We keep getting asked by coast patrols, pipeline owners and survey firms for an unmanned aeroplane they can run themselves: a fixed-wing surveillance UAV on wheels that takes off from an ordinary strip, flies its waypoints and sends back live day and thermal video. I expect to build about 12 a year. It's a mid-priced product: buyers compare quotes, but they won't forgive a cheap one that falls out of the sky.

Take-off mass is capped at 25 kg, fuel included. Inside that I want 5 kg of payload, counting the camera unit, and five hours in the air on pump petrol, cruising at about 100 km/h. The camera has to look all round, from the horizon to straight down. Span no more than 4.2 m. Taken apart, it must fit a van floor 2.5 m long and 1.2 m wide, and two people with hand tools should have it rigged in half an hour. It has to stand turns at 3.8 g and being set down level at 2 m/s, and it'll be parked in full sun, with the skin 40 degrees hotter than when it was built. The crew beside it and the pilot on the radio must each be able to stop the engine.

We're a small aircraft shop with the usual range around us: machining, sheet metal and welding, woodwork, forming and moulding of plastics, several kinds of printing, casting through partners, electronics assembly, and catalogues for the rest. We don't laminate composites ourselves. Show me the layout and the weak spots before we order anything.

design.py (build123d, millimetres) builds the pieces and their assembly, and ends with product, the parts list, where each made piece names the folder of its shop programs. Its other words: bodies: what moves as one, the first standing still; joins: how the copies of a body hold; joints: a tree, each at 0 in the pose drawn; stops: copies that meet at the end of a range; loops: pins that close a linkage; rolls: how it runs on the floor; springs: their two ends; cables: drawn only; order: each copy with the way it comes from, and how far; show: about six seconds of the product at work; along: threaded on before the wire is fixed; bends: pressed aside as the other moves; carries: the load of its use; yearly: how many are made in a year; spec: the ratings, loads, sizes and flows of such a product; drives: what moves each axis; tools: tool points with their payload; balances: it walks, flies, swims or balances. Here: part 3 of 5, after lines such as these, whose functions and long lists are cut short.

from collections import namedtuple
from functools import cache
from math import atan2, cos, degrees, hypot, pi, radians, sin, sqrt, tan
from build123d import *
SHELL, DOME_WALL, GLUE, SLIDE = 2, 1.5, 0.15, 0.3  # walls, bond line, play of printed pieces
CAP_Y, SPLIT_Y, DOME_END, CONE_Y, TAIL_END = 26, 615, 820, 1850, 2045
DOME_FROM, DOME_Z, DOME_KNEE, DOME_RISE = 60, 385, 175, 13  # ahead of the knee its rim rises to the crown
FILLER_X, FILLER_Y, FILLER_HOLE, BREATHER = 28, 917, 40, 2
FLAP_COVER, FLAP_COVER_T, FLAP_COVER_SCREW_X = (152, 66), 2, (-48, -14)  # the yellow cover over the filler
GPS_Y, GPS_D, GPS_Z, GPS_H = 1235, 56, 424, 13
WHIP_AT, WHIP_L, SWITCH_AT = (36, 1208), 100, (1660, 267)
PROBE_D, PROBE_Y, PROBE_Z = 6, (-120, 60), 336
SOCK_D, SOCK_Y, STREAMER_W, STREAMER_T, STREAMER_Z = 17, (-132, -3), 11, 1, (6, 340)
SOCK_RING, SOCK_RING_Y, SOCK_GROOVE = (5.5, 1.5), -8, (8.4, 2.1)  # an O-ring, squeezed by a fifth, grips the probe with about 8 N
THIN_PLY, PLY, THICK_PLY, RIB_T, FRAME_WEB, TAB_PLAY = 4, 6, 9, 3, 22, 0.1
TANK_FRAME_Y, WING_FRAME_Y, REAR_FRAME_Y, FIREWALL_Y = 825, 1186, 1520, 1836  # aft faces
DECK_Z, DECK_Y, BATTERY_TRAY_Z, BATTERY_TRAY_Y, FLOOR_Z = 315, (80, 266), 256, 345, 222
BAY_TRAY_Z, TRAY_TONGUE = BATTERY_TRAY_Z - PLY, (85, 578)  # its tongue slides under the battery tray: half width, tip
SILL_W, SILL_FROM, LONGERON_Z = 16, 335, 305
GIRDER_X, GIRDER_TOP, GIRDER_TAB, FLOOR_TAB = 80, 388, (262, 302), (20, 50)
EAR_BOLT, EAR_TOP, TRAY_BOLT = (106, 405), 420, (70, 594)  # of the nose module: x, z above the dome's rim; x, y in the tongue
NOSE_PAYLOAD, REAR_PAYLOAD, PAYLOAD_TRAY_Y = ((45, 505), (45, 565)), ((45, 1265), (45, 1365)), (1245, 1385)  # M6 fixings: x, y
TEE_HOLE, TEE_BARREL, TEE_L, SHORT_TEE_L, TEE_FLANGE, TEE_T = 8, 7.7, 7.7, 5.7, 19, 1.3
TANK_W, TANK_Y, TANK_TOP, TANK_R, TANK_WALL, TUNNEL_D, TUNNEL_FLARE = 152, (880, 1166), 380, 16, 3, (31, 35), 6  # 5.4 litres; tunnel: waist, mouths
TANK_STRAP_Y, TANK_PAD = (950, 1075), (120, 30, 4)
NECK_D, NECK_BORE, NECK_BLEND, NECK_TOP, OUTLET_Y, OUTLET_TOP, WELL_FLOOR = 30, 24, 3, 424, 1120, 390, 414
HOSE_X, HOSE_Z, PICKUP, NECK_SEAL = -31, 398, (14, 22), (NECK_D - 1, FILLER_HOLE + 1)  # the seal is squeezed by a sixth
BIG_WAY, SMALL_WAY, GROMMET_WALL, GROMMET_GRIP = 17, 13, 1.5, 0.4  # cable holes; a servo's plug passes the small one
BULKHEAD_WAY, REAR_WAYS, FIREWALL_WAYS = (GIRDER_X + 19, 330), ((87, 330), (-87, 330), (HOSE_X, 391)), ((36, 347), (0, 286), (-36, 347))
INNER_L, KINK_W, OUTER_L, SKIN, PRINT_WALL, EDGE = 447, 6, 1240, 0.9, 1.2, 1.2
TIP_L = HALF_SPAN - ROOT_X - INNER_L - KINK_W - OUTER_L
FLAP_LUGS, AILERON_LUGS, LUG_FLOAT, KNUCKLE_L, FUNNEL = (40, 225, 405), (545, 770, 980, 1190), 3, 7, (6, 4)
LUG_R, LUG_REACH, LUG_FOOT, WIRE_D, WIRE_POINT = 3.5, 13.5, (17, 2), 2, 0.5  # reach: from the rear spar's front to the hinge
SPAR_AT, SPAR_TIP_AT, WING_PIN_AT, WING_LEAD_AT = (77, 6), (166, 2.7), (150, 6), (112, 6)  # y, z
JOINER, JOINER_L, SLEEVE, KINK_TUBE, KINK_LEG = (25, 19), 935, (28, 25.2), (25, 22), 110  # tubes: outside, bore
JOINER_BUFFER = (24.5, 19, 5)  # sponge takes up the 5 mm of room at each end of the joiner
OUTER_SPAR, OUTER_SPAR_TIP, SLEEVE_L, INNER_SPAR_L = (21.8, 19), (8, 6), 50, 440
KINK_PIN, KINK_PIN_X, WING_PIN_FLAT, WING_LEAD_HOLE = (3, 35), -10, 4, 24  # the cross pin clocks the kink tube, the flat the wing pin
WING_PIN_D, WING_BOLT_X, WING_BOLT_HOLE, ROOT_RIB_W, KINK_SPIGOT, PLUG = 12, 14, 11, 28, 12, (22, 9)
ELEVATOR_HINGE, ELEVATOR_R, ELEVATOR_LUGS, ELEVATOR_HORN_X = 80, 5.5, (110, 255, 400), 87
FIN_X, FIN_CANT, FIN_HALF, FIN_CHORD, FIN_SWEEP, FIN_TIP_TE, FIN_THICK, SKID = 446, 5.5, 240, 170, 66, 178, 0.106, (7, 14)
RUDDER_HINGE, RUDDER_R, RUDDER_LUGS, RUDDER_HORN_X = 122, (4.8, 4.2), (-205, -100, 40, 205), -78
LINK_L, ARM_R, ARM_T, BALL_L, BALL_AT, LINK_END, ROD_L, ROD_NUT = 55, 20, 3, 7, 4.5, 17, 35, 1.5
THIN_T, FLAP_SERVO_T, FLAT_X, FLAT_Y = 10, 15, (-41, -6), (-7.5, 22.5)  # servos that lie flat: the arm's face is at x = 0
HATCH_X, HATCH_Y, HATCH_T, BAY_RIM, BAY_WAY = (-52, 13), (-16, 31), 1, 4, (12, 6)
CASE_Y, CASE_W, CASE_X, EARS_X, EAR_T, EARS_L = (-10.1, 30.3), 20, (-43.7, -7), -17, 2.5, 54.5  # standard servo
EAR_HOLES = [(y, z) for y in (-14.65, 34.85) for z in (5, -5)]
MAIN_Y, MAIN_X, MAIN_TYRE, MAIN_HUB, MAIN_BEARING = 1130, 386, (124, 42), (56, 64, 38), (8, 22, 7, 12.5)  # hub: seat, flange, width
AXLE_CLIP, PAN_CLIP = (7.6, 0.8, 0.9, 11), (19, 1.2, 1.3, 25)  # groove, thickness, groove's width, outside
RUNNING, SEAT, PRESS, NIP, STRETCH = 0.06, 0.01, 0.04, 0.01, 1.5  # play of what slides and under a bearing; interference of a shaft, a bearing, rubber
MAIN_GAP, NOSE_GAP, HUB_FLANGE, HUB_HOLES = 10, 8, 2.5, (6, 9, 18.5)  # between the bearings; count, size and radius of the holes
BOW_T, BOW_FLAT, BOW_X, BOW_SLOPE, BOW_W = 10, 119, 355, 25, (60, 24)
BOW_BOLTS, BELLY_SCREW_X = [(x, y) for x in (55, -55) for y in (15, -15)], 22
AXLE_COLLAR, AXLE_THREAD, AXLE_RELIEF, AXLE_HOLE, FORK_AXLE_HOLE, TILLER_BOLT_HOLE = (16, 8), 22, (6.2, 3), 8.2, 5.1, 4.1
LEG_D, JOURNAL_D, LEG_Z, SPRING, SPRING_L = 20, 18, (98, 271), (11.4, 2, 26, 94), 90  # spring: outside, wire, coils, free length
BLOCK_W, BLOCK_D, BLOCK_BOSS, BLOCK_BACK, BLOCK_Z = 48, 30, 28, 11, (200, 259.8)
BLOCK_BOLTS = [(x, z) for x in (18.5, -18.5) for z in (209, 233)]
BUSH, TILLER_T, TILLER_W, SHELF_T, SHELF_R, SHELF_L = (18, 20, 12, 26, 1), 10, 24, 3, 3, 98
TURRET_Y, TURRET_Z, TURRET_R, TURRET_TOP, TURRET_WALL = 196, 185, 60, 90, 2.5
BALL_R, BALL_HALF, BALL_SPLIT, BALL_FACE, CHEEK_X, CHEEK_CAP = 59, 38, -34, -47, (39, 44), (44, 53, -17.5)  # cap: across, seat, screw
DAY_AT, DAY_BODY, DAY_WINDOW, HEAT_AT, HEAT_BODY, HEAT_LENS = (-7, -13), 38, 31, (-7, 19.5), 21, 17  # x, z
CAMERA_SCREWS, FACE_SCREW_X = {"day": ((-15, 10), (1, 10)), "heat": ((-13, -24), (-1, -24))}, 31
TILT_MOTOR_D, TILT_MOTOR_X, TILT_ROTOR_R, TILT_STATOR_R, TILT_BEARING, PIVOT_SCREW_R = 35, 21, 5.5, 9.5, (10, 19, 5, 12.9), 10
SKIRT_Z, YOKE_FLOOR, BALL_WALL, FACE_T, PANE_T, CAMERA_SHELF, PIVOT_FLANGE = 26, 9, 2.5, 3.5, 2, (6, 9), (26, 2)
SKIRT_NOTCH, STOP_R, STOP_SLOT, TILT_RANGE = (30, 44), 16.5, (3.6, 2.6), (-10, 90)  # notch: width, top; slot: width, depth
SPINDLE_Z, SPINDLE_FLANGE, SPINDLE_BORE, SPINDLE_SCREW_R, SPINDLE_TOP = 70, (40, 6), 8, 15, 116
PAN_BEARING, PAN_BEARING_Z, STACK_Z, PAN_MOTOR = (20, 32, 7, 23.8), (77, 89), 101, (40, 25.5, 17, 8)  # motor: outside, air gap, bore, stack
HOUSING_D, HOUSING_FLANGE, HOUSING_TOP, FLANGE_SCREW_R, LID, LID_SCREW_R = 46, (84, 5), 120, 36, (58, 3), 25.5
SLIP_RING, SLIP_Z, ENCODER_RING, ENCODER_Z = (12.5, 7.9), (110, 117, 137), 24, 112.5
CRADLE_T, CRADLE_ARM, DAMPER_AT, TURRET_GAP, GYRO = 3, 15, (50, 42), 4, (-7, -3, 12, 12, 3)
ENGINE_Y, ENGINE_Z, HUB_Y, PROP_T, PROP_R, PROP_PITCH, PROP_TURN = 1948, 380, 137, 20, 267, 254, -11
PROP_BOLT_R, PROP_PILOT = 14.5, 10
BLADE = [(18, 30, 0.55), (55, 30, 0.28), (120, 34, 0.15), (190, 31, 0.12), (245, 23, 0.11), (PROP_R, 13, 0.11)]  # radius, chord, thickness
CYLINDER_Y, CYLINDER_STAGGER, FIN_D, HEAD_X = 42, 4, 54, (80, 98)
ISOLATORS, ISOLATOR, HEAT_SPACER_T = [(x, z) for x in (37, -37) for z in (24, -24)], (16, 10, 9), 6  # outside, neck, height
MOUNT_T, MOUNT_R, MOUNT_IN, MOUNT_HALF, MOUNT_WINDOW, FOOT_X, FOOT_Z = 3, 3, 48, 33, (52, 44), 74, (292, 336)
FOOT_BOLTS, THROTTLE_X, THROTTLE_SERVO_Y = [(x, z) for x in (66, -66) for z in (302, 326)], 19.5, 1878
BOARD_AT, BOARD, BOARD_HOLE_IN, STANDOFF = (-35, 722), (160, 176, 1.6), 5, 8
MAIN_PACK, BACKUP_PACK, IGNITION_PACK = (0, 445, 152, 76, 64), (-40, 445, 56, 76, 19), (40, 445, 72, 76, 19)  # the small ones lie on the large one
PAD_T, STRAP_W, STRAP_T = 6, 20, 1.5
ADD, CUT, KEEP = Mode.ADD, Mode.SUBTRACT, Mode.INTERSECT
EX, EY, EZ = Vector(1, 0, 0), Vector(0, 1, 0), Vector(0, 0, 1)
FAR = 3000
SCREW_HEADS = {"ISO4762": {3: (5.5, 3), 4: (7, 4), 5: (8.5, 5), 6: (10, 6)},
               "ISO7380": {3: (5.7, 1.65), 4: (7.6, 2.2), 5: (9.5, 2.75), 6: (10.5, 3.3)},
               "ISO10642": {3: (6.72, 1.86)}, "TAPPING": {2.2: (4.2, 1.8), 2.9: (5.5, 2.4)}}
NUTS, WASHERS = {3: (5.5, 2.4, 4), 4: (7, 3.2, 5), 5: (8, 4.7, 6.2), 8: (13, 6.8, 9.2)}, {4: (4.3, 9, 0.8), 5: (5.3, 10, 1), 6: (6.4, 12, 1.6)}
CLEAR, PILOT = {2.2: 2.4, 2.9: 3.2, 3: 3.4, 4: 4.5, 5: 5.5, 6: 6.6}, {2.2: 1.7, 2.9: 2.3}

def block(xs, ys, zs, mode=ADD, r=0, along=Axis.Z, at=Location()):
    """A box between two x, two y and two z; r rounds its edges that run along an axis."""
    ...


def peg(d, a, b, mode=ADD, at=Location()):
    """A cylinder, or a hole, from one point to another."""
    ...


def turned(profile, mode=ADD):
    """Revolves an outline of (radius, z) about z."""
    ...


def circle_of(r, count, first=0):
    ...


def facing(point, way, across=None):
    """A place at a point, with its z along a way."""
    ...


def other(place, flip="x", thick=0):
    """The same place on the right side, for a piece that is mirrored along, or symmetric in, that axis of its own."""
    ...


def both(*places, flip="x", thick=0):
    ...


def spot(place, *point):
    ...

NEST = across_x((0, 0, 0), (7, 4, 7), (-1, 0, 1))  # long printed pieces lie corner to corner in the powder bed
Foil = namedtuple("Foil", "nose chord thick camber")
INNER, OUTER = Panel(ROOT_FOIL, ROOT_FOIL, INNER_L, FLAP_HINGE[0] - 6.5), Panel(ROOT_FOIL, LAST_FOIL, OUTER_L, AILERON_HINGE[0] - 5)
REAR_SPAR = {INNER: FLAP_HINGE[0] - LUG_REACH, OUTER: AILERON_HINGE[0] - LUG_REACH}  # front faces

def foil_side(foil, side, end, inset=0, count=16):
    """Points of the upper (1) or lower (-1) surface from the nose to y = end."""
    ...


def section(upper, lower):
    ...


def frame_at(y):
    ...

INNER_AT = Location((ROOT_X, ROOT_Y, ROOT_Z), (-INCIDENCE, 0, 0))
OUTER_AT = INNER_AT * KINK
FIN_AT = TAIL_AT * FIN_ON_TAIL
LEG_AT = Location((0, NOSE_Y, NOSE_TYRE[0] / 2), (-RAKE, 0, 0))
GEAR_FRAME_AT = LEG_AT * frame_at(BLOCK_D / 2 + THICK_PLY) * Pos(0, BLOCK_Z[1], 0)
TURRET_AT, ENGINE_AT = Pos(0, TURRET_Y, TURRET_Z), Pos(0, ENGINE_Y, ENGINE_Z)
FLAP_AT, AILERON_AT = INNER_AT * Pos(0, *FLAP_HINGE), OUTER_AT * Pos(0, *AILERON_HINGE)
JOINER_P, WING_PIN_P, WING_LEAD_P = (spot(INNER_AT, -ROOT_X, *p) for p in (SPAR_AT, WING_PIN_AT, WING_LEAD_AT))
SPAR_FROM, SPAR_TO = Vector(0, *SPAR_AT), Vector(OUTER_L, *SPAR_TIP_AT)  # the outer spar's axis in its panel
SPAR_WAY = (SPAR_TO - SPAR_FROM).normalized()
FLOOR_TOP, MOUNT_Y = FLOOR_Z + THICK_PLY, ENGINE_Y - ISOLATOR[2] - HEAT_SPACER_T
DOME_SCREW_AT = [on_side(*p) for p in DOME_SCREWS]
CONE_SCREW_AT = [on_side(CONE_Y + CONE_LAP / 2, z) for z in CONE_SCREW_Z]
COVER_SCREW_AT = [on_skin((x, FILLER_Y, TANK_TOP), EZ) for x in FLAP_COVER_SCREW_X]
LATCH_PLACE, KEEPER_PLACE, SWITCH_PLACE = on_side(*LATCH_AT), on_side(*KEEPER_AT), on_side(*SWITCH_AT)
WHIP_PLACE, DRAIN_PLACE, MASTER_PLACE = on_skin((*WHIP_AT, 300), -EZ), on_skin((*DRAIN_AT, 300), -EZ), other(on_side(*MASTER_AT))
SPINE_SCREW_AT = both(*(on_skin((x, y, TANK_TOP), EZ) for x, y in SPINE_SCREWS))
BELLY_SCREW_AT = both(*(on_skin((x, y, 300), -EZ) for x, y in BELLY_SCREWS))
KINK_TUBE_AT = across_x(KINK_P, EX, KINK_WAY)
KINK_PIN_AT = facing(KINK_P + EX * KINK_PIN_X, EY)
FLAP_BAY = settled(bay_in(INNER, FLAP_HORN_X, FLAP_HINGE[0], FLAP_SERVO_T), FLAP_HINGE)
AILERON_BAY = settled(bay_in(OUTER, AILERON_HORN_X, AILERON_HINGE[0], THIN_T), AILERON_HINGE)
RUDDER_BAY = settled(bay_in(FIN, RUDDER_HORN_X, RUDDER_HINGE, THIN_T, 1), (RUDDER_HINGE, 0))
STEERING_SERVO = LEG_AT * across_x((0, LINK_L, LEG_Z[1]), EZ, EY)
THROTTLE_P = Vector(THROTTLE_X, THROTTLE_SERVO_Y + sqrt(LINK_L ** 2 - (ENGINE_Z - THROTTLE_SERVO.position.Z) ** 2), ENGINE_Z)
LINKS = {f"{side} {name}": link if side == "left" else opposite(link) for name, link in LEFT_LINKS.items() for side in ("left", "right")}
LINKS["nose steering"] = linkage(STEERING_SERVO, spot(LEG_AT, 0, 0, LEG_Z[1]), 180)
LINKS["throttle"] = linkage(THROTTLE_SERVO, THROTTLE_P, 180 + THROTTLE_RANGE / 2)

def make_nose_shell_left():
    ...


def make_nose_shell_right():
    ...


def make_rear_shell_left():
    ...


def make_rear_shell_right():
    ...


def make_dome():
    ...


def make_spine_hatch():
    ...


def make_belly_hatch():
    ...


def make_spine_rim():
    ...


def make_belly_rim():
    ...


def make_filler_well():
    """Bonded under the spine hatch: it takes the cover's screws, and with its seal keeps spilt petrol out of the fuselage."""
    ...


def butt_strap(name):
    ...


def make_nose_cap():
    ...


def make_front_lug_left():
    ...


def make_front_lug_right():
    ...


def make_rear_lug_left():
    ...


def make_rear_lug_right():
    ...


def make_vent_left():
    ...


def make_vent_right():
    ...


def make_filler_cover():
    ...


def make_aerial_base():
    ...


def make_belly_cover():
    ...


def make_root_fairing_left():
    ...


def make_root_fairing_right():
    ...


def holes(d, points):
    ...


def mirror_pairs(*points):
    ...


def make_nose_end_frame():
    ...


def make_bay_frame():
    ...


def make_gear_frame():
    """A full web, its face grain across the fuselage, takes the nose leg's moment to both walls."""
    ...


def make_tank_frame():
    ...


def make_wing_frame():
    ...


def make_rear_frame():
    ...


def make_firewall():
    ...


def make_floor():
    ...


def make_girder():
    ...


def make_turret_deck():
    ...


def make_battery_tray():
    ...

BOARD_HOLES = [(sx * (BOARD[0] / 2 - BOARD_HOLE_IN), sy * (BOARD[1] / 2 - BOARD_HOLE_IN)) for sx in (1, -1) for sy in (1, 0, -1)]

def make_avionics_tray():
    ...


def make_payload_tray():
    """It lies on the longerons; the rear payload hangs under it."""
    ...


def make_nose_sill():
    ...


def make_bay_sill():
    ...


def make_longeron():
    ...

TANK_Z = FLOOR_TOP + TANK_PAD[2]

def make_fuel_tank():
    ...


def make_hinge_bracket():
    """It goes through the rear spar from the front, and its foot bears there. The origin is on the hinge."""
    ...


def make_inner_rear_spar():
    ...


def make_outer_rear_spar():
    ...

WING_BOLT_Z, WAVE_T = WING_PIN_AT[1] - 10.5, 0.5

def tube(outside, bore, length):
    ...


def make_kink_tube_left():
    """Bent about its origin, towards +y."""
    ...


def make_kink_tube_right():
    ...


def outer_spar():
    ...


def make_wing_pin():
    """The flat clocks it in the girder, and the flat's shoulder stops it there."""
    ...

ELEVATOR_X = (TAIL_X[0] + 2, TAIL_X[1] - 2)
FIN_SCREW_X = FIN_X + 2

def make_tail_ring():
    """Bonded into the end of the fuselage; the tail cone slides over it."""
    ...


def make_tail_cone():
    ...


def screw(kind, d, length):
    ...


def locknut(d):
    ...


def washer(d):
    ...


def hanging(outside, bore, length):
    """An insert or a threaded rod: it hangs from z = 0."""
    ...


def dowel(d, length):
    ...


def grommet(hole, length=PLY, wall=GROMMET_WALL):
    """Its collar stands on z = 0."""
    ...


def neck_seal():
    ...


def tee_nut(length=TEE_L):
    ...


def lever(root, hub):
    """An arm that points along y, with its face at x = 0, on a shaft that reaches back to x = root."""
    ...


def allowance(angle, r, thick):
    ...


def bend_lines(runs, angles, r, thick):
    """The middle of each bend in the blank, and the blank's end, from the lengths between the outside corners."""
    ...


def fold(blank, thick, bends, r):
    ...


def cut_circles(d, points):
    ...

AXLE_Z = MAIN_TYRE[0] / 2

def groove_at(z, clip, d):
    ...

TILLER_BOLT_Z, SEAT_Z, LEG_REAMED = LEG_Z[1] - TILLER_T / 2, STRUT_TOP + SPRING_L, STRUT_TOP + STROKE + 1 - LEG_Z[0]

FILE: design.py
@cache
def flanged_bush():
    bore, outside, length, flange, thick = BUSH
    with BuildPart() as bush:
        turned([(bore / 2, thick), (flange / 2, thick), (flange / 2, 0), (outside / 2, 0), (outside / 2, thick - length), (bore / 2, thick - length)])
    return bush.part


TILLER_X = (-TILLER_W / 2 - 1, ARM_R + 6)


def make_tiller():
    with BuildPart() as tiller:
        block(TILLER_X, (-TILLER_W / 2, TILLER_W / 2), (LEG_Z[1] - TILLER_T, LEG_Z[1]), r=5)
        holes(JOURNAL_D, [(0, 0)])
        holes(3, [(ARM_R, 0)])
        peg(TILLER_BOLT_HOLE, (0, -FAR, TILLER_BOLT_Z), (0, FAR, TILLER_BOLT_Z), CUT)
    return tiller.part


SHELF_Y, SHELF_TOP = BLOCK_D / 2 + THICK_PLY, LEG_Z[1] + EARS_X
(SHELF_LINE,), SHELF_END = bend_lines([SHELF_TOP - BLOCK_Z[0], SHELF_L - SHELF_Y], [90], SHELF_R, SHELF_T)
SHELF_AT = LEG_AT * facing((0, SHELF_Y, BLOCK_Z[0]), EY, EZ)
SHELF_SERVO = SHELF_END - SHELF_L + LINK_L  # the servo's axis in the blank


def shelf_blank():
    with BuildSketch(mode=Mode.PRIVATE) as blank:
        with Locations((SHELF_END / 2, 0)):
            RectangleRounded(SHELF_END, BLOCK_W + 4, 4)
        with Locations((SHELF_SERVO + sum(CASE_Y) / 2, 0)):
            Rectangle(CASE_Y[1] - CASE_Y[0] + 0.8, CASE_W + 0.8, mode=CUT)
        cut_circles(CLEAR[5], [(z - BLOCK_Z[0], x) for x, z in BLOCK_BOLTS])
    return blank.sketch.face()


SHELF_HOLES = [spot(SHELF_AT.inverse() * STEERING_SERVO, EARS_X, y, z) for y, z in EAR_HOLES]


def make_servo_shelf():
    with BuildPart() as shelf:
        fold(shelf_blank(), SHELF_T, [(SHELF_LINE, 90)], SHELF_R)
        for p in SHELF_HOLES:
            peg(3, p + EX, p - EX * (SHELF_T + 1), CUT)
    return shelf.part


# ================================================================ turret
def on_cheek(r, count=3):
    return circle_of(r, count, 90)  # y, z


SPINDLE_SCREWS, FLANGE_SCREWS, LID_SCREWS = circle_of(SPINDLE_SCREW_R, 4, 45), circle_of(FLANGE_SCREW_R, 4, 45), circle_of(LID_SCREW_R, 3, 90)
DAMPERS = mirror_pairs(DAMPER_AT, (DAMPER_AT[0], -DAMPER_AT[1]))


def turret_skin(r=TURRET_R):
    top = TURRET_TOP + TURRET_R - r
    outline = Wire([Edge.make_circle(r, Plane.XZ, 270, 360),
                    *Wire.make_polygon([(r, 0, 0), (r, 0, top), (0, 0, top), (0, 0, -r)], close=False).edges()])
    add(Rot(0, 0, 90) * Solid.revolve(Face(outline), 360, Axis.Z))


def make_turret_yoke():
    (inner, outer), (across, seat, screw_z), floor = CHEEK_X, CHEEK_CAP, SPINDLE_Z - YOKE_FLOOR
    with BuildPart() as room:
        turret_skin(TURRET_R - TURRET_WALL)
        block((-FAR, FAR), (-FAR, FAR), (-FAR, SKIRT_Z), CUT)
        block((-outer, outer), (-FAR, FAR), (floor, SPINDLE_Z), CUT)
        for s in (1, -1):
            block((s * inner, s * outer), (-FAR, FAR), (0, SPINDLE_Z), CUT)
    with BuildPart() as yoke:
        turret_skin()
        add(room.part, mode=CUT)
        block((-inner, inner), (-FAR, FAR), (-FAR, SKIRT_Z), CUT)
        block((HEAT_AT[0] - SKIRT_NOTCH[0] / 2, HEAT_AT[0] + SKIRT_NOTCH[0] / 2), (-FAR, 0),
              (0, SKIRT_NOTCH[1]), CUT, 8, Axis.Y)  # clears the thermal camera's view
        peg(4, (0, -STOP_R, 0), (-outer - 1, -STOP_R, 0), CUT)  # for the stop screw's insert
        block((-outer - 1, outer + 1), (-4, 4), (SPINDLE_Z - 6, SPINDLE_Z), CUT)  # the leads' way under the spindle
        for s, r, pilot in ((1, TILT_STATOR_R, CLEAR[3]), (-1, PIVOT_SCREW_R, 4)):
            peg(across - 4, (s * outer, 0, 0), (s * FAR, 0, 0), CUT)
            peg(8, (s * outer, 0, screw_z), (s * seat, 0, screw_z))
            peg(across + 2 * SLIDE, (s * seat, 0, 0), (s * FAR, 0, 0), CUT)
            peg(PILOT[2.9], (s * outer, 0, screw_z), (s * FAR, 0, screw_z), CUT)
            block((s * outer, s * (seat - 2)), (2, 12), (0, SKIRT_Z + 1), CUT)  # and up the cheek
            peg(8 if s > 0 else TILT_BEARING[3], (0, 0, 0), (s * FAR, 0, 0), CUT)
            for y, z in on_cheek(r):
                peg(pilot, (0, y, z), (s * (outer + 1), y, z), CUT)
        for x, y in SPINDLE_SCREWS:
            peg(CLEAR[3], (x, y, floor), (x, y, FAR), CUT)
            peg(6.5, (x, y, floor), (x, y, SPINDLE_Z - 5), CUT)
    return yoke.part


@cache
def make_cheek_cap():
    across, seat, screw_z = CHEEK_CAP
    with BuildPart() as cap:
        turret_skin()
        peg(across, (seat, 0, 0), (FAR, 0, 0), KEEP)
        peg(CLEAR[2.9], (0, 0, screw_z), (FAR, 0, screw_z), CUT)
        peg(6.2, (seat + 1.5, 0, screw_z), (FAR, 0, screw_z), CUT)
    return cap.part


TILT_ROTOR_X = CHEEK_X[0] - TILT_MOTOR_X


def ball_wall(ys):
    for inset, mode in ((0, ADD), (BALL_WALL, CUT)):
        with BuildPart() as body:
            Sphere(BALL_R - inset, rotation=(0, 90, 0))
            block((inset - BALL_HALF, BALL_HALF - inset), (BALL_FACE + FACE_T * bool(inset), FAR), (-FAR, FAR), KEEP)
        add(body.part, mode=mode)
    block((-FAR, FAR), ys, (-FAR, FAR), KEEP)


def make_turret_ball():
    bore, outside, width, _ = TILT_BEARING
    with BuildPart() as ball:
        ball_wall((BALL_SPLIT, FAR))
        peg(TILT_MOTOR_D + 6, (TILT_ROTOR_X - 3, 0, 0), (BALL_HALF, 0, 0))
        peg(TILT_MOTOR_D + 2, (TILT_ROTOR_X, 0, 0), (FAR, 0, 0), CUT)
        peg(outside + 6, (-BALL_HALF, 0, 0), (width + 1.5 - BALL_HALF, 0, 0))
        peg(2 * STOP_R + 8, (-BALL_HALF, 0, 0), (STOP_SLOT[1] + 1.5 - BALL_HALF, 0, 0))
        with BuildSketch(Plane.YZ.offset(-BALL_HALF)):  # the stop screw ends the tilt 2 degrees beyond its range, and saves the cable
            SlotArc(Edge.make_circle(STOP_R, start_angle=178 - TILT_RANGE[1], end_angle=182 - TILT_RANGE[0]), STOP_SLOT[0])
        extrude(amount=STOP_SLOT[1], mode=CUT)
        peg(outside + 2 * GLUE, (-FAR, 0, 0), (width - BALL_HALF, 0, 0), CUT)
        peg(outside - 2.5, (-FAR, 0, 0), (0, 0, 0), CUT)
        for y, z in on_cheek(TILT_ROTOR_R):
            peg(CLEAR[3], (0, y, z), (FAR, y, z), CUT)
        for s in (1, -1):
            block((s * (FACE_SCREW_X - 4), s * (BALL_HALF - 1)), (BALL_SPLIT, BALL_SPLIT + 12), (-4, 4))
            peg(PILOT[2.9], (s * FACE_SCREW_X, -FAR, 0), (s * FACE_SCREW_X, BALL_SPLIT + 11, 0), CUT)
    return ball.part


def make_ball_face():
    with BuildPart() as face:
        ball_wall((-FAR, BALL_SPLIT))
        block((DAY_AT[0] - 14, DAY_AT[0] + 14), (BALL_FACE + 1, 16), CAMERA_SHELF)
        for x in (FACE_SCREW_X, -FACE_SCREW_X):
            peg(10, (x, BALL_FACE + 1, 0), (x, BALL_SPLIT, 0))
            peg(CLEAR[2.9], (x, -FAR, 0), (x, 0, 0), CUT)
            peg(6.2, (x, -FAR, 0), (x, BALL_SPLIT - 4, 0), CUT)
        for (x, z), d, deep in ((DAY_AT, DAY_WINDOW + 2 * GLUE, PANE_T), (DAY_AT, DAY_WINDOW - 3, FACE_T + 0.1),
                                (HEAT_AT, HEAT_LENS + 2 * SLIDE, FACE_T + 0.1)):
            peg(d, (x, -FAR, z), (x, BALL_FACE + deep, z), CUT)
        holes(CLEAR[3], CAMERA_SCREWS["day"])
        with Locations(*(facing((x, y, CAMERA_SHELF[0]), -EZ) for x, y in CAMERA_SCREWS["heat"])):
            CounterSinkHole(CLEAR[3] / 2, SCREW_HEADS["ISO10642"][3][0] / 2 + 0.05, 4, 90)
    return face.part


def camera(at, body, lens, sunk, ys, screws, z):
    with BuildPart() as unit:
        block((at[0] - body / 2, at[0] + body / 2), ys, (at[1] - body / 2, at[1] + body / 2), r=2, along=Axis.Y)
        peg(lens, (at[0], BALL_FACE + sunk, at[1]), (at[0], ys[0], at[1]))
        for x, y in screws:
            peg(3, (x, y, z - 6), (x, y, z + 6), CUT)
    return unit.part


def tilt_stator():
    with BuildPart() as stator:
        peg(TILT_MOTOR_D, (CHEEK_X[0] - 5.5, 0, 0), (CHEEK_X[0], 0, 0))
        peg(26, (TILT_ROTOR_X + 6.1, 0, 0), (CHEEK_X[0], 0, 0))
        for y, z in on_cheek(TILT_STATOR_R):
            peg(3, (CHEEK_X[0] - 7, y, z), (FAR, y, z), CUT)
    return stator.part


def tilt_rotor():
    with BuildPart() as rotor:
        peg(TILT_MOTOR_D, (TILT_ROTOR_X, 0, 0), (CHEEK_X[0] - 5.6, 0, 0))
        peg(26.1, (TILT_ROTOR_X + 6, 0, 0), (FAR, 0, 0), CUT)
        for y, z in on_cheek(TILT_ROTOR_R):
            peg(3, (0, y, z), (FAR, y, z), CUT)
    return rotor.part


PIVOT_SHANK, PIVOT_BORE, LINER_L = CHEEK_X[1] - BALL_HALF, 6, 14


def pivot_outside():
    """From the inner end to the flange."""
    r, shank, end = (TILT_BEARING[0] - SEAT) / 2, TILT_BEARING[3] / 2 - 0.2, PIVOT_SHANK + TILT_BEARING[2] + 0.5
    return [(r - 0.5, end), (r, end - 0.5), (r, PIVOT_SHANK), (shank, PIVOT_SHANK), (shank, 0), (PIVOT_FLANGE[0] / 2, 0)]


def make_tilt_pivot():
    (flange, thick), outside = PIVOT_FLANGE, pivot_outside()
    with BuildPart() as pivot:
        turned([(PIVOT_BORE / 2, outside[0][1]), *outside, (flange / 2, -thick), (PIVOT_BORE / 2, -thick)])
        holes(CLEAR[3], on_cheek(PIVOT_SCREW_R))
    return pivot.part


PAN_GROOVE, ROTOR_Z = PAN_BEARING_Z[1] + PAN_BEARING[2] + 0.1, STACK_Z - 2


def spindle_outside():
    """From the top down to the flange."""
    r, rotor, shoulder, flange = (PAN_BEARING[0] + NIP) / 2, (PAN_MOTOR[2] - 0.03) / 2, PAN_BEARING[3] / 2 - 0.4, SPINDLE_Z + SPINDLE_FLANGE[1]
    return [(rotor - 0.4, SPINDLE_TOP), (rotor, SPINDLE_TOP - 0.4), (rotor, ROTOR_Z), (r - 0.4, ROTOR_Z),
            (r, ROTOR_Z - 0.4), (r, PAN_BEARING_Z[0]), (shoulder, PAN_BEARING_Z[0]),
            (shoulder, flange), (SPINDLE_FLANGE[0] / 2, flange)]


def make_pan_spindle():
    with BuildPart() as spindle:
        turned([(SPINDLE_BORE / 2, SPINDLE_TOP), *spindle_outside(), (SPINDLE_FLANGE[0] / 2, SPINDLE_Z), (SPINDLE_BORE / 2, SPINDLE_Z)])
        groove_at(PAN_GROOVE, PAN_CLIP, PAN_BEARING[0])
        holes(3, SPINDLE_SCREWS)
    return spindle.part


def housing_bore():
    """From the top down."""
    (low, high), r, stator, width = PAN_BEARING_Z, (PAN_BEARING[1] - NIP) / 2, (PAN_MOTOR[0] + 0.05) / 2, PAN_BEARING[2]
    return [(stator + 0.5, HOUSING_TOP), (stator, HOUSING_TOP - 0.5), (stator, STACK_Z), (stator - 1, STACK_Z),
            (stator - 1, high + width), (r + 0.5, high + width), (r, high + width - 0.5),
            (r, high), (r - 1.5, high), (r - 1.5, low + width), (r, low + width), (r, low + 0.5), (r + 0.5, low)]


def make_pan_housing():
    flange, thick = HOUSING_FLANGE
    with BuildPart() as housing:
        turned(housing_bore() + [(HOUSING_D / 2, PAN_BEARING_Z[0]), (HOUSING_D / 2, HOUSING_TOP - thick),
                                 (flange / 2, HOUSING_TOP - thick), (flange / 2, HOUSING_TOP)])
        holes(4, FLANGE_SCREWS)
        holes(3, LID_SCREWS)
    return housing.part


def cradle_blank():
    """The pan lid centres the turret in it."""
    with BuildSketch(mode=Mode.PRIVATE) as blank:
        Circle(HOUSING_FLANGE[0] / 2)
        for point in DAMPERS[:2]:
            SlotCenterPoint((0, 0), point, CRADLE_ARM)
        Circle(LID[0] / 2 + 0.5, mode=CUT)
        cut_circles(CLEAR[4], FLANGE_SCREWS + DAMPERS)
    return blank.sketch.face()


def make_turret_cradle():
    with BuildPart() as cradle:
        extrude(cradle_blank(), CRADLE_T, dir=EZ)
    return cradle.part


def make_pan_lid():
    with BuildPart() as lid:
        peg(LID[0], (0, 0, HOUSING_TOP), (0, 0, HOUSING_TOP + LID[1]))
        peg(SLIP_RING[0] + 5, (0, 0, HOUSING_TOP), (0, 0, HOUSING_TOP + 11))
        holes(SLIP_RING[0] + 2 * GLUE, [(0, 0)])
        holes(CLEAR[3], LID_SCREWS)
        holes(5, [(0, -15), (15, 0)])  # for the motor's and the encoder's leads
    return lid.part


def pan_windings():
    with BuildPart() as windings:
        for z in (-3.6, PAN_MOTOR[3]):
            add(Pos(0, 0, z) * tube(PAN_MOTOR[0] - 3, PAN_MOTOR[1] + 2.6, 3.6))
    return windings.part


def encoder_reader():
    with BuildPart() as reader:
        block((ENCODER_RING / 2 + 0.4, PAN_MOTOR[0] / 2 - 2), (-6, 6), (ENCODER_Z + 0.5, HOUSING_TOP))
    return reader.part


def slip_ring_stator():
    with BuildPart() as stator:
        peg(SLIP_RING[0], (0, 0, SLIP_Z[1]), (0, 0, SLIP_Z[2]))
        peg(SLIP_RING[1] + 0.1, (0, 0, 0), (0, 0, SLIP_Z[2] - 4), CUT)
    return stator.part


@cache
def damper(size, sleeve, squeeze, plate):
    """One of a pair of bushes, which meet in a plate. It is drawn free: the screw squeezes it to the sleeve's length."""
    (outside, neck, high), bore = size, sleeve[0] / 2
    with BuildPart() as rubber:
        turned([(bore, high + squeeze), (outside / 2, high + squeeze), (outside / 2, 0), (neck / 2, 0), (neck / 2, -plate / 2), (bore, -plate / 2)])
    return rubber.part


# ================================================================ engine
CASE_R, CASE_END, CARB_L = 30, 112, 36


def crankcase():
    with BuildPart() as case:
        block((-46, 46), (0, 7), (-33, 33), r=9, along=Axis.Y)
        block((-CASE_R, CASE_R), (7, 78), (-CASE_R, CASE_R), r=14, along=Axis.Y)
        add(facing((0, 78, 0), EY) * Solid.make_cone(26, 17, CASE_END - 78))
        for y in (16, 68):  # the ribs of its split line
            block((-CASE_R + 4, CASE_R - 4), (y - 2, y + 2), (-CASE_R - 3, CASE_R + 3), r=10, along=Axis.Y)
        peg(17.05, (0, 70, 0), (0, FAR, 0), CUT)
        for x, z in ISOLATORS:
            peg(5, (x, -1, z), (x, 12, z), CUT)
    return case.part


@cache
def finned_cylinder():
    """Its axis is x."""
    with BuildPart() as barrel:
        peg(40, (CASE_R, 0, 0), (HEAD_X[0], 0, 0))
        block((CASE_R, CASE_R + 5), (-22, 22), (-16, 16), r=5, along=Axis.X)
        for x in range(CASE_R + 12, HEAD_X[0] - 2, 6):
            block((x, x + 2), (-FIN_D / 2, FIN_D / 2), (-FIN_D / 2, FIN_D / 2), r=16, along=Axis.X)
    return barrel.part


@cache
def cylinder_head():
    """With the cooling shroud that lies over the fins."""
    with BuildPart() as head:
        block((CASE_R + 8, HEAD_X[0] + 2), (-FIN_D / 2 + 4, FIN_D / 2 - 4), (FIN_D / 2, FIN_D / 2 + 2))
        peg(40, (HEAD_X[0], 0, 0), (HEAD_X[1], 0, 0))
        for x in range(HEAD_X[0], HEAD_X[1], 5):
            block((x, x + 2.5), (-FIN_D / 2, FIN_D / 2), (-FIN_D / 2, FIN_D / 2 + 2), r=12, along=Axis.X)
    return head.part


@cache
def plug_cap():
    with BuildPart() as cap:
        add(facing((HEAD_X[1], 0, 0), EX) * Solid.make_cone(10, 6, 24))
    return cap.part


@cache
def silencer():
    with BuildPart() as can:
        y = FIN_D / 2 + 20
        peg(32, (CASE_R + 6, y, 0), (HEAD_X[1] + 2, y, 0))
        fillet(can.edges().filter_by(GeomType.CIRCLE), 6)
        block((50, 72), (FIN_D / 2, y), (-8, 8), r=4, along=Axis.Y)
        peg(13, (HEAD_X[1] - 12, y, 0), (HEAD_X[1] + 4, y + 26, 0))
        peg(11, (HEAD_X[1] - 8, y + 6.5, 0), (HEAD_X[1] + 8, y + 32.5, 0), CUT)
    return can.part


def carburettor():
    y = THROTTLE_P.Y - ENGINE_Y
    with BuildPart() as carb:
        block((-15, 15), (-CARB_L, 0), (-15, 15), r=4, along=Axis.Y)
        peg(10, (0, y, 0), (THROTTLE_X - ARM_T - 1.1, y, 0))
        peg(6, (5, y, 0), (FAR, y, 0), CUT)
        peg(4, (0, -30, -6), (-21, -30, -6))  # fuel nipple
    return carb.part


def air_filter():
    with BuildPart() as cone:
        add(facing((0, -CARB_L, 0), -EY) * Solid.make_cone(15, 19, 4))
        add(Solid.make_loft([Wire.make_circle(r, Plane((0, y, z), z_dir=EY))
                             for r, y, z in ((19, -CARB_L - 4, 0), (18.5, -CARB_L - 22, 0), (8, -CARB_L - 62, 4))]))
        block((ARM_T + 0.5 - THROTTLE_X, THROTTLE_X - ARM_T - 0.5), (-FAR, FAR), (-FAR, FAR), KEEP)  # its flat sides pass the throttle lever
    return cone.part


def throttle_lever():
    with BuildPart() as arm:
        lever(6 - THROTTLE_X, 8.4)
    return arm.part


PROP_BOLTS = circle_of(PROP_BOLT_R, 4, 45)
CRANK_AT = ENGINE_AT * Rot(0, PROP_TURN, 0) * facing((0, HUB_Y, 0), EY, EX)  # z runs aft from the hub's face


def crankshaft():
    with BuildPart() as crank:
        nose = CASE_END + 0.1 - HUB_Y
        turned([(0, 70.1 - HUB_Y), (8.5, 70.1 - HUB_Y), (8.5, nose), (16, nose), (16, -16), (21, -15), (21, 0),
                (PROP_PILOT / 2, 0), (PROP_PILOT / 2, PROP_T + 6), (0, PROP_T + 6)])
        for x, y in PROP_BOLTS:
            peg(5, (x, y, -14), (x, y, 1), CUT)
    return crank.part


def blade_section(r, chord, thick):
    """The leading edge lies forward and on the side that the blade turns to."""
    pitch = min(atan2(PROP_PITCH, 2 * pi * r), radians(32))
    run, belly = Vector(0, -cos(pitch), sin(pitch)), Vector(0, -sin(pitch), -cos(pitch))
    upper, lower = ([Vector(r, 0, PROP_T / 2) + run * p.Y + belly * p.Z
                     for p in foil_side(Foil(-0.45 * chord, chord, thick, 0.03), side, 0.55 * chord, count=8)] for side in (1, -1))
    return section(upper, lower)


def propeller():
    blade = Solid.make_loft([blade_section(*row) for row in BLADE])
    with BuildPart() as prop:
        peg(46, (0, 0, 0), (0, 0, PROP_T))
        with PolarLocations(0, 2):
            add(blade)
        block((-FAR, FAR), (-FAR, FAR), (0, PROP_T), KEEP)
        holes(PROP_PILOT + 0.05, [(0, 0)])
        holes(5.2, PROP_BOLTS)
    return prop.part


def propeller_washer():
    with BuildPart() as disc:
        add(tube(42, PROP_PILOT + 0.1, 4))
        holes(5.2, PROP_BOLTS)
    return disc.part


MOUNT_ANGLES = (-90, 90)
MOUNT_LINES, MOUNT_END = bend_lines([MOUNT_IN + MOUNT_T, MOUNT_Y - FIREWALL_Y, FOOT_X - MOUNT_IN], MOUNT_ANGLES, MOUNT_R, MOUNT_T)
MOUNT_AT = facing((0, MOUNT_Y - MOUNT_T, ENGINE_Z), EY, EX)  # the blank's y points down


def mount_blank():
    """The left half."""
    (a, b), half, (low, high) = MOUNT_LINES, allowance(90, MOUNT_R, MOUNT_T) / 2 + 4, (ENGINE_Z - z for z in FOOT_Z)
    with BuildSketch(mode=Mode.PRIVATE) as blank:
        Polygon((0, -MOUNT_HALF), (a + half, -MOUNT_HALF), (a + half + 15, 2), (b - half, high),
                (MOUNT_END, high), (MOUNT_END, low), (b - half, low), (a + half, MOUNT_HALF),
                (26, MOUNT_HALF), (22, MOUNT_HALF - 4), (0, MOUNT_HALF - 4), align=None)
        fillet(blank.vertices().group_by(Axis.X)[-1], 5)
        RectangleRounded(*MOUNT_WINDOW, 6, mode=CUT)
        cut_circles(ISOLATOR[1], [(x, z) for x, z in ISOLATORS if x > 0])
        cut_circles(CLEAR[6], [(MOUNT_END - FOOT_X + x, ENGINE_Z - z) for x, z in FOOT_BOLTS if x > 0])
        cut_circles(18, [(a + 38, 33)])
    return blank.sketch.face()


def make_engine_mount():
    with BuildPart() as mount:
        fold(mount_blank(), MOUNT_T, list(zip(MOUNT_LINES, MOUNT_ANGLES)), MOUNT_R)
        mirror(about=Plane.YZ)
    return mount.part


# ================================================================ fittings
def probe():
    with BuildPart() as pitot:
        turned([(0.8, 0), (1.6, 0), (PROBE_D / 2, 5), (PROBE_D / 2, PROBE_Y[1] - PROBE_Y[0]), (0.8, PROBE_Y[1] - PROBE_Y[0])])
    return pitot.part


STREAMER_Y = SOCK_Y[0] + 6


def make_probe_cover():
    with BuildPart() as cover:
        peg(SOCK_D, (0, SOCK_Y[0], 0), (0, SOCK_Y[1], 0))
        fillet(cover.edges().filter_by(GeomType.CIRCLE), 3)
        peg(PROBE_D + SLIDE, (0, PROBE_Y[0], 0), (0, 0, 0), CUT)
        peg(SOCK_GROOVE[0], (0, SOCK_RING_Y - SOCK_GROOVE[1] / 2, 0), (0, SOCK_RING_Y + SOCK_GROOVE[1] / 2, 0), CUT)
        block((-STREAMER_W / 2 - GLUE, STREAMER_W / 2 + GLUE), (STREAMER_Y - GLUE, STREAMER_Y + STREAMER_T + GLUE),
              (-FAR, STREAMER_Z[1] - PROBE_Z), CUT)
    return cover.part


def o_ring(bore, cord):
    with BuildPart() as rubber:
        Torus((bore + cord) / 2, cord / 2)
    return rubber.part


def make_streamer():
    with BuildPart() as ribbon:
        block((-STREAMER_W / 2, STREAMER_W / 2), STREAMER_Z, (0, STREAMER_T))
    return ribbon.part


LATCH_RUN = spot(LATCH_PLACE.inverse(), *KEEPER_PLACE.position)
LATCH_ON = LATCH_PLACE * Rot(0, 0, degrees(atan2(LATCH_RUN.Y, LATCH_RUN.X)))  # x points to the keeper


LATCH_REACH, LATCH_PIVOT, KEEPER_R = hypot(LATCH_RUN.X, LATCH_RUN.Y), (-13, 0, 6), 3


@cache
def latch_base():
    with BuildPart() as base:
        peg(4, (0, 0, -10), (0, 0, 0))
        peg(12, (0, 0, 0), (0, 0, 1.5))
        block((-16, 6), (-3.4, 3.4), (0.8, 4))
        block((-16, -10), (-3.4, 3.4), (0.8, 8.5), r=2, along=Axis.Y)
        peg(2.5, Vector(LATCH_PIVOT) - EY * 7, Vector(LATCH_PIVOT) + EY * 7)
    return base.part


@cache
def latch_lever():
    with BuildPart() as lever:
        block((-16, 10), (-7, 7), (2.2, 9), r=3, along=Axis.Y)
        block((0, LATCH_REACH + 6), (-5.5, 5.5), (2.2, 3.4), r=5)  # the bail
        block((12, LATCH_REACH + KEEPER_R), (-3.7, 3.7), (0, FAR), CUT, 3.5)
        block((-FAR, 6.5), (-3.6, 3.6), (0, 7.5), CUT)
        block((-FAR, -8), (-3.6, 3.6), (0, FAR), CUT)
        peg(2.6, Vector(LATCH_PIVOT) - EY * 8, Vector(LATCH_PIVOT) + EY * 8, CUT)
    return lever.part


@cache
def keeper():
    with BuildPart() as button:
        turned([(0, -10), (2, -10), (2, 0), (4.5, 0), (4.5, 1), (KEEPER_R, 1), (KEEPER_R, 6), (KEEPER_R - 1, 7), (0, 7)])
    return button.part


@cache
def toggle_switch():
    with BuildPart() as switch:
        block((-6.6, 6.6), (-4, 4), (-9.7, 0))
        block((-5.1, 0.4), (-1, 1), (-13.9, 0))
        peg(6, (0, 0, 0), (0, 0, 9))
        peg(4.4, (0, 0, 4.6), (0, 0, 9), CUT)
    return switch.part


@cache
def toggle_lever():
    with BuildPart() as bat:
        with Locations(Location((0, 0, 6.9), (0, -12.5, 0))):
            Sphere(2.15)
            Cone(1, 1.5, 12.5, align=(Align.CENTER, Align.CENTER, Align.MIN))
    return bat.part


def whip():
    with BuildPart() as aerial:
        turned([(0, -9), (3, -9), (3, 0), (6, 0), (6, 10), (4.5, 22), (3, WHIP_L), (0, WHIP_L + 2)])
    return aerial.part


def gps_puck():
    with BuildPart() as puck:
        peg(GPS_D, (0, 0, 0), (0, 0, GPS_H))
        fillet(puck.edges().sort_by(Axis.Z)[-1], GPS_H - 3)
    return puck.part


def bung(bore):
    """The rubber of a plug, which its screw spreads behind the neck's lip."""
    return [(0, -10), (bore / 2 - 0.5, -10), ((bore + STRETCH) / 2, -8), ((bore + STRETCH) / 2, 0)]


def filler_cap():
    with BuildPart() as cap:
        turned([*bung(NECK_BORE), (NECK_D / 2, 0), (NECK_D / 2, 3), (0, 3)])
        block((-2, 2), (-13, 13), (0, 14), r=3, along=Axis.X)  # grip
    return cap.part


def tank_stopper():
    """A brass tube runs through it, and turns aft outside."""
    with BuildPart() as stopper:
        turned([*bung(NECK_BORE), (NECK_D / 2, 0), (NECK_D / 2, 2), (0, 2)])
        for d, mode in ((4, ADD), (3, CUT)):
            peg(d, (0, 0, -18), (0, 0, 8 + d / 2), mode)
            peg(d - 0.2, (0, 0, 8), (0, 14, 8), mode)
    return stopper.part


def fuel_pickup():
    d, length = PICKUP
    with BuildPart() as clunk:
        turned([(1.5, -8), (2, -8), (2, 0), (d / 2, 0), (d / 2, length), (0, length), (0, length - 4), (1.5, length - 4)])
    return clunk.part


# ================================================================ electrics
@cache
def boxed(unit, r=3):
    _, _, width, length, high = unit
    with BuildPart() as case:
        block((-width / 2, width / 2), (-length / 2, length / 2), (0, high), r=r, along=Axis.X if r > 3 else Axis.Z)
    return case.part


@cache
def strap(length, low, high, r):
    """Round a load and the board under it, across y; r is the radius of the load's upper edges."""
    with BuildPart() as loop:
        for t, mode in ((STRAP_T, ADD), (0, CUT)):
            with BuildSketch(Plane.YZ) as outline:
                with Locations((0, (low + high) / 2)):
                    Rectangle(length + 2 * t, high - low + 2 * t)
                fillet(outline.vertices().group_by(Axis.Y)[-1], r + t)
                fillet(outline.vertices().group_by(Axis.Y)[0], 0.5 + t)
            extrude(amount=STRAP_W / 2, both=True, mode=mode)
    return loop.part


@cache
def plug(socket):
    """Half of the wing's root plug, with the faces meeting at x = 0."""
    (w, h), depth = PLUG, 7
    with BuildPart() as half:
        block((-depth if socket else 0, 0 if socket else depth), (-w / 2, w / 2), (-h / 2, h / 2))
        for y in (-7.5, -4.5, -1.5, 1.5, 4.5, 7.5):
            peg(1.6 if socket else 1.5, (-5.5 if socket else -5, y, 0), (0, y, 0), CUT if socket else ADD)
    return half.part


def make_power_board():
    with BuildPart() as board:
        block((-BOARD[0] / 2, BOARD[0] / 2), (-BOARD[1] / 2, BOARD[1] / 2), (0, BOARD[2]))
        holes(3.2, BOARD_HOLES)
    return board.part


# ================================================================ assembly
def hinge_wire(xs):
    with BuildPart() as wire:
        peg(WIRE_D, (0, 0, 0), (0, 0, xs[1] - xs[0]))
        chamfer(wire.edges().filter_by(GeomType.CIRCLE), WIRE_POINT)
    return wire.part


WIRES = {"flap": (FLAP_LUGS[0] - 36, FLAP_LUGS[-1] + 38), "aileron": (AILERON_LUGS[0] - 30, OUTER_L + TIP_L - 1),
         "elevator": (ELEVATOR_LUGS[0] - 14, ELEVATOR_X[1] - 2),
         "rudder": (RUDDER_LUGS[0] - 20, FIN_HALF - 2)}


def make_flap_wire():
    return hinge_wire(WIRES["flap"])


def make_aileron_wire():
    return hinge_wire(WIRES["aileron"])


def make_elevator_wire():
    return hinge_wire(WIRES["elevator"])


def make_rudder_wire():
    return hinge_wire(WIRES["rudder"])


def put(part, *places):
    return [place * part for place in places]


def on_span(panel_at, x, y=0, z=0):
    return panel_at * facing((x, y, z), EX, EY)


def up(z):
    return Pos(0, 0, z)


def standing(unit, z):
    return Pos(*unit[:2], z)


OVER, LAID = Rot(180, 0, 0), NEST.inverse()
FLAT_BAYS = [(INNER_AT * FLAP_BAY, FLAP_SERVO_T), (OUTER_AT * AILERON_BAY, THIN_T), (FIN_AT * RUDDER_BAY, THIN_T)]
HATCH_AT = [bay * up(-thick / 2 - 0.1 - HATCH_T) for bay, thick in FLAT_BAYS]
WHEEL_AT, NOSE_WHEEL_AT = facing((MAIN_X, MAIN_Y, AXLE_Z), EX), LEG_AT * facing((0, 0, 0), EX)
AXLE_AT = WHEEL_AT * up(BOW_X - MAIN_X)
MAIN_BEARING_AT = both(WHEEL_AT * up(-MAIN_GAP / 2 - MAIN_BEARING[2]), WHEEL_AT * up(MAIN_GAP / 2))
NOSE_BEARING_AT = both(NOSE_WHEEL_AT * up(NOSE_GAP / 2))
TILT_BEARING_AT, PIVOT_AT = on_span(TURRET_AT, -BALL_HALF), on_span(TURRET_AT, -CHEEK_X[1])

CYLINDER_AT = [ENGINE_AT * Pos(0, CYLINDER_Y + CYLINDER_STAGGER, 0), ENGINE_AT * Pos(0, CYLINDER_Y - CYLINDER_STAGGER, 0) * Rot(0, 0, 180)]
ISOLATOR_AT = [facing((x, MOUNT_Y, ENGINE_Z + z), EY) for x, z in ISOLATORS]
TRAY_TOP, BAY_TOP, DECK_TOP = BATTERY_TRAY_Z + PLY, BAY_TRAY_Z + PLY, DECK_Z + PLY
STANDOFF_AT = [Pos(BOARD_AT[0] + x, BOARD_AT[1] + y, BAY_TOP) for x, y in BOARD_HOLES]
SWITCH_ON, MASTER_ON = (place * up(-SHELL - 0.3) for place in (SWITCH_PLACE, MASTER_PLACE))
STOPPER_AT, PACK_TOP, PAYLOAD_TOP = Pos(FILLER_X, OUTLET_Y, OUTLET_TOP), TRAY_TOP + MAIN_PACK[4], LONGERON_Z + 2 * PLY
PICKUP_AT = Pos(FILLER_X, OUTLET_Y, TANK_Z + TANK_WALL + PICKUP[1]) * OVER
MODULE_BOLT_AT = [*(facing((x, SPLIT_Y - PLY, z), -EY) for x, z in mirror_pairs(EAR_BOLT)), *(Pos(x, y, TRAY_TOP) for x, y in mirror_pairs(TRAY_BOLT))]
BRACKET_AT = both(*(at * Pos(x + RIB_T / 2, 0, 0) for at, lugs in ((FLAP_AT, FLAP_LUGS), (AILERON_AT, AILERON_LUGS)) for x in lugs))
LATCH_AT_SIDES, INSERT_DEPTH = both(LATCH_ON, flip="y"), up(-SHELL - 0.4)
BIG_GROMMET_AT = both(facing((BULKHEAD_WAY[0], TANK_FRAME_Y - THIN_PLY, BULKHEAD_WAY[1]), -EY),
                      facing((BULKHEAD_WAY[0], WING_FRAME_Y, BULKHEAD_WAY[1]), EY))
SMALL_GROMMET_AT = [facing((x, y, z), EY) for y, ways in ((REAR_FRAME_Y, REAR_WAYS), (FIREWALL_Y, FIREWALL_WAYS), (WING_FRAME_Y, [(FILLER_X, HOSE_Z)]))
                    for x, z in ways]
STOP_AT = PIVOT_AT * Pos(-STOP_R, 0, 0) * OVER
WING_BOLT_AT, WHIP_ON = INNER_AT * Pos(WING_BOLT_X, WING_PIN_AT[0], WING_BOLT_Z) * OVER, WHIP_PLACE * up(-SHELL - 0.3) * OVER
SURFACES = list(LINKS.values())[:8]
TAIL_TUBE_L, CRADLE_Z = 2 * FIN_SCREW_X, TURRET_Z + HOUSING_TOP

if __name__ == "__main__":
    assembly = Compound(children=[
        Location() * make_rear_shell_right(),  # Rear shell right-1
        Location() * make_rear_shell_left(),  # Rear shell left-1
        Location() * make_nose_shell_right(),  # Nose shell right-1
        Location() * make_nose_shell_left(),  # Nose shell left-1
        Location() * make_dome(),  # Dome-1
        Location() * make_nose_cap(),  # Nose cap-1
        Location() * make_tail_cone(),  # Tail cone-1
        Location() * make_front_lug_left(),  # Front lug left-1
        Location() * make_front_lug_right(),  # Front lug right-1
        Location() * make_rear_lug_left(),  # Rear lug left-1
        Location() * make_rear_lug_right(),  # Rear lug right-1
        *put(hanging(5, 4, 6), *(p * INSERT_DEPTH for p in both(*DOME_SCREW_AT))),  # Dome insert
        *put(screw("ISO7380", 4, 10), *both(*DOME_SCREW_AT)),  # Dome screw
        Location() * make_tail_ring(),  # Tail ring-1
        *put(hanging(5, 4, 6), *(p * INSERT_DEPTH for p in both(*CONE_SCREW_AT))),  # Cone insert
        *put(screw("ISO7380", 4, 10), *both(*CONE_SCREW_AT)),  # Cone screw
        Location() * make_vent_left(),  # Vent left-1
        Location() * make_vent_right(),  # Vent right-1
        Location() * make_spine_hatch(),  # Spine hatch-1
        Location() * make_spine_rim(),  # Spine rim-1
        Location() * make_belly_hatch(),  # Belly hatch-1
        Location() * make_belly_rim(),  # Belly rim-1
        *put(hanging(4, 3, 6), *(p * INSERT_DEPTH for p in SPINE_SCREW_AT + BELLY_SCREW_AT)),  # Rim insert
        *put(screw("ISO7380", 3, 8), *(p * up(0.05) for p in SPINE_SCREW_AT + BELLY_SCREW_AT)),  # Rim screw
        Location() * butt_strap("Nose keel strap"),  # Nose keel strap-1
        Location() * butt_strap("Bay keel strap"),  # Bay keel strap-1
        Location() * butt_strap("Tank keel strap"),  # Tank keel strap-1
        Location() * butt_strap("Tail keel strap"),  # Tail keel strap-1
        Location() * butt_strap("Spine strap"),  # Spine strap-1
        Location() * butt_strap("Tail crown strap"),  # Tail crown strap-1
        Location() * make_filler_well(),  # Filler well-1
        Pos(FILLER_X, FILLER_Y, WELL_FLOOR) * OVER * neck_seal(),  # Neck seal-1
        Location() * make_filler_cover(),  # Filler cover-1
        *put(hanging(4, 3, 6), *(p * INSERT_DEPTH for p in COVER_SCREW_AT)),  # Filler cover insert
        *put(screw("ISO7380", 3, 10), *(p * up(FLAP_COVER_T + GLUE) for p in COVER_SCREW_AT)),  # Filler cover screw
        Location() * make_aerial_base(),  # Aerial base-1
        Location() * make_belly_cover(),  # Belly cover-1
        *put(screw("ISO7380", 4, 12), *both(Pos(BELLY_SCREW_X, MAIN_Y, FLOOR_Z - BOW_T - 7) * OVER)),  # Belly screw
        Location() * make_root_fairing_left(),  # Root fairing left-1
        Location() * make_root_fairing_right(),  # Root fairing right-1
        *put(latch_base(), *LATCH_AT_SIDES),  # Latch base
        *put(latch_lever(), *LATCH_AT_SIDES),  # Latch lever
        *put(keeper(), *both(KEEPER_PLACE)),  # Latch keeper
        *put(locknut(4), *both(*(p * up(-SHELL - 0.1) * OVER for p in (LATCH_PLACE, KEEPER_PLACE)))),  # Latch nut
        facing((0, PROBE_Y[0], PROBE_Z), EY) * probe(),  # Pitot probe-1
        up(PROBE_Z) * make_probe_cover(),  # Probe cover-1
        facing((0, SOCK_RING_Y, PROBE_Z), EY) * o_ring(*SOCK_RING),  # Probe cover ring-1
        frame_at(STREAMER_Y + STREAMER_T) * make_streamer(),  # Streamer-1

        up(DECK_Z) * make_turret_deck(),  # Turret deck-1
        GEAR_FRAME_AT * make_gear_frame(),  # Gear frame-1
        up(BATTERY_TRAY_Z) * make_battery_tray(),  # Battery tray-1
        frame_at(SPLIT_Y) * make_nose_end_frame(),  # Nose end frame-1
        frame_at(SPLIT_Y + PLY) * make_bay_frame(),  # Bay frame-1
        up(BAY_TRAY_Z) * make_avionics_tray(),  # Avionics tray-1
        frame_at(TANK_FRAME_Y) * make_tank_frame(),  # Tank frame-1
        frame_at(WING_FRAME_Y) * make_wing_frame(),  # Wing frame-1
        frame_at(REAR_FRAME_Y) * make_rear_frame(),  # Rear frame-1
        frame_at(FIREWALL_Y) * make_firewall(),  # Firewall-1
        up(FLOOR_Z) * make_floor(),  # Floor-1
        *put(make_girder(), *both(on_span(Location(), GIRDER_X), flip="z", thick=PLY)),  # Girder
        *put(make_nose_sill(), *both(up(DOME_Z - PLY - 0.5), flip="z", thick=PLY)),  # Nose sill
        *put(make_bay_sill(), *both(up(DOME_Z - PLY - 0.5), flip="z", thick=PLY)),  # Bay sill
        *put(make_longeron(), *both(up(LONGERON_Z), flip="z", thick=PLY)),  # Longeron
        up(LONGERON_Z + PLY) * make_payload_tray(),  # Payload tray-1
        *put(tee_nut(SHORT_TEE_L), *(Pos(x, y, BATTERY_TRAY_Z) * OVER for x, y in mirror_pairs(*NOSE_PAYLOAD))),  # Nose payload nut
        *put(tee_nut(SHORT_TEE_L), *(Pos(x, y, PAYLOAD_TOP) for x, y in mirror_pairs(*REAR_PAYLOAD))),  # Rear payload nut
        *put(tee_nut(), *(p * up(-2 * PLY) * OVER for p in MODULE_BOLT_AT[:2])),  # Module nut
        *put(tee_nut(SHORT_TEE_L), *(p * up(-2 * PLY) * OVER for p in MODULE_BOLT_AT[2:])),  # Tongue nut
        *put(washer(6), *MODULE_BOLT_AT),  # Module washer
        *put(screw("ISO4762", 6, 16), *(p * up(WASHERS[6][2]) for p in MODULE_BOLT_AT)),  # Module bolt
        Location() * make_fuel_tank(),  # Fuel tank-1
        *put(boxed((0, 0, *TANK_PAD)), *(Pos(0, y, FLOOR_TOP) for y in TANK_STRAP_Y)),  # Tank pad
        *put(strap(TANK_W, FLOOR_Z, TANK_TOP, TANK_R), *(Location((0, y, 0), 90) for y in TANK_STRAP_Y)),  # Tank strap
        Pos(FILLER_X, FILLER_Y, NECK_TOP) * filler_cap(),  # Filler cap-1
        STOPPER_AT * tank_stopper(),  # Tank stopper-1
        PICKUP_AT * fuel_pickup(),  # Fuel pickup-1
        *put(grommet(BIG_WAY, THIN_PLY), *BIG_GROMMET_AT),  # Large grommet
        *put(grommet(SMALL_WAY), *SMALL_GROMMET_AT),  # Small grommet

        *put(tube(*SLEEVE, SLEEVE_L), *both(on_span(INNER_AT, -SLIDE - SLEEVE_L, *SPAR_AT))),  # Wing sleeve
        facing(JOINER_P - EX * JOINER_L / 2, EX) * tube(*JOINER, JOINER_L),  # Wing joiner-1
        *put(tube(*JOINER_BUFFER), *both(INNER_AT * KINK_TUBE_AT * facing((-KINK_LEG, 0, 0), -EX))),  # Joiner buffer
        *put(make_wing_pin(), *both(INNER_AT * Pos(0, *WING_PIN_AT), flip="y")),  # Wing pin
        *put(tube(WASHERS[5][1], WASHERS[5][0], WAVE_T), *both(WING_BOLT_AT)),  # Wing bolt washer
        *put(screw("ISO7380", 5, 16), *both(WING_BOLT_AT * up(WAVE_T))),  # Wing bolt
        *put(plug(True), *both(INNER_AT * Pos(0, *WING_LEAD_AT), flip="z")),  # Root socket
        *put(plug(False), *both(INNER_AT * Pos(0, *WING_LEAD_AT), flip="z")),  # Root plug
        *put(tube(*SLEEVE, INNER_SPAR_L), *both(on_span(INNER_AT, 0, *SPAR_AT))),  # Inner spar
        INNER_AT * KINK_TUBE_AT * make_kink_tube_left(),  # Kink tube left-1
        other(INNER_AT * KINK_TUBE_AT) * make_kink_tube_right(),  # Kink tube right-1
        *put(dowel(*KINK_PIN), *both(INNER_AT * KINK_PIN_AT * up(-KINK_PIN[1] / 2))),  # Kink pin
        *put(outer_spar(), *both(OUTER_AT * facing(SPAR_FROM, SPAR_WAY))),  # Outer spar
        *put(make_hinge_bracket(), *BRACKET_AT),  # Hinge bracket
        *put(make_inner_rear_spar(), *both(INNER_AT * frame_at(REAR_SPAR[INNER] + RIB_T), flip="z", thick=RIB_T)),  # Inner rear spar
        *put(make_outer_rear_spar(), *both(OUTER_AT * frame_at(REAR_SPAR[OUTER] + RIB_T), flip="z", thick=RIB_T)),  # Outer rear spar
        *put(make_flap_wire(), *both(on_span(FLAP_AT, WIRES["flap"][0]))),  # Flap wire
        *put(make_aileron_wire(), *both(on_span(AILERON_AT, WIRES["aileron"][0]))),  # Aileron wire
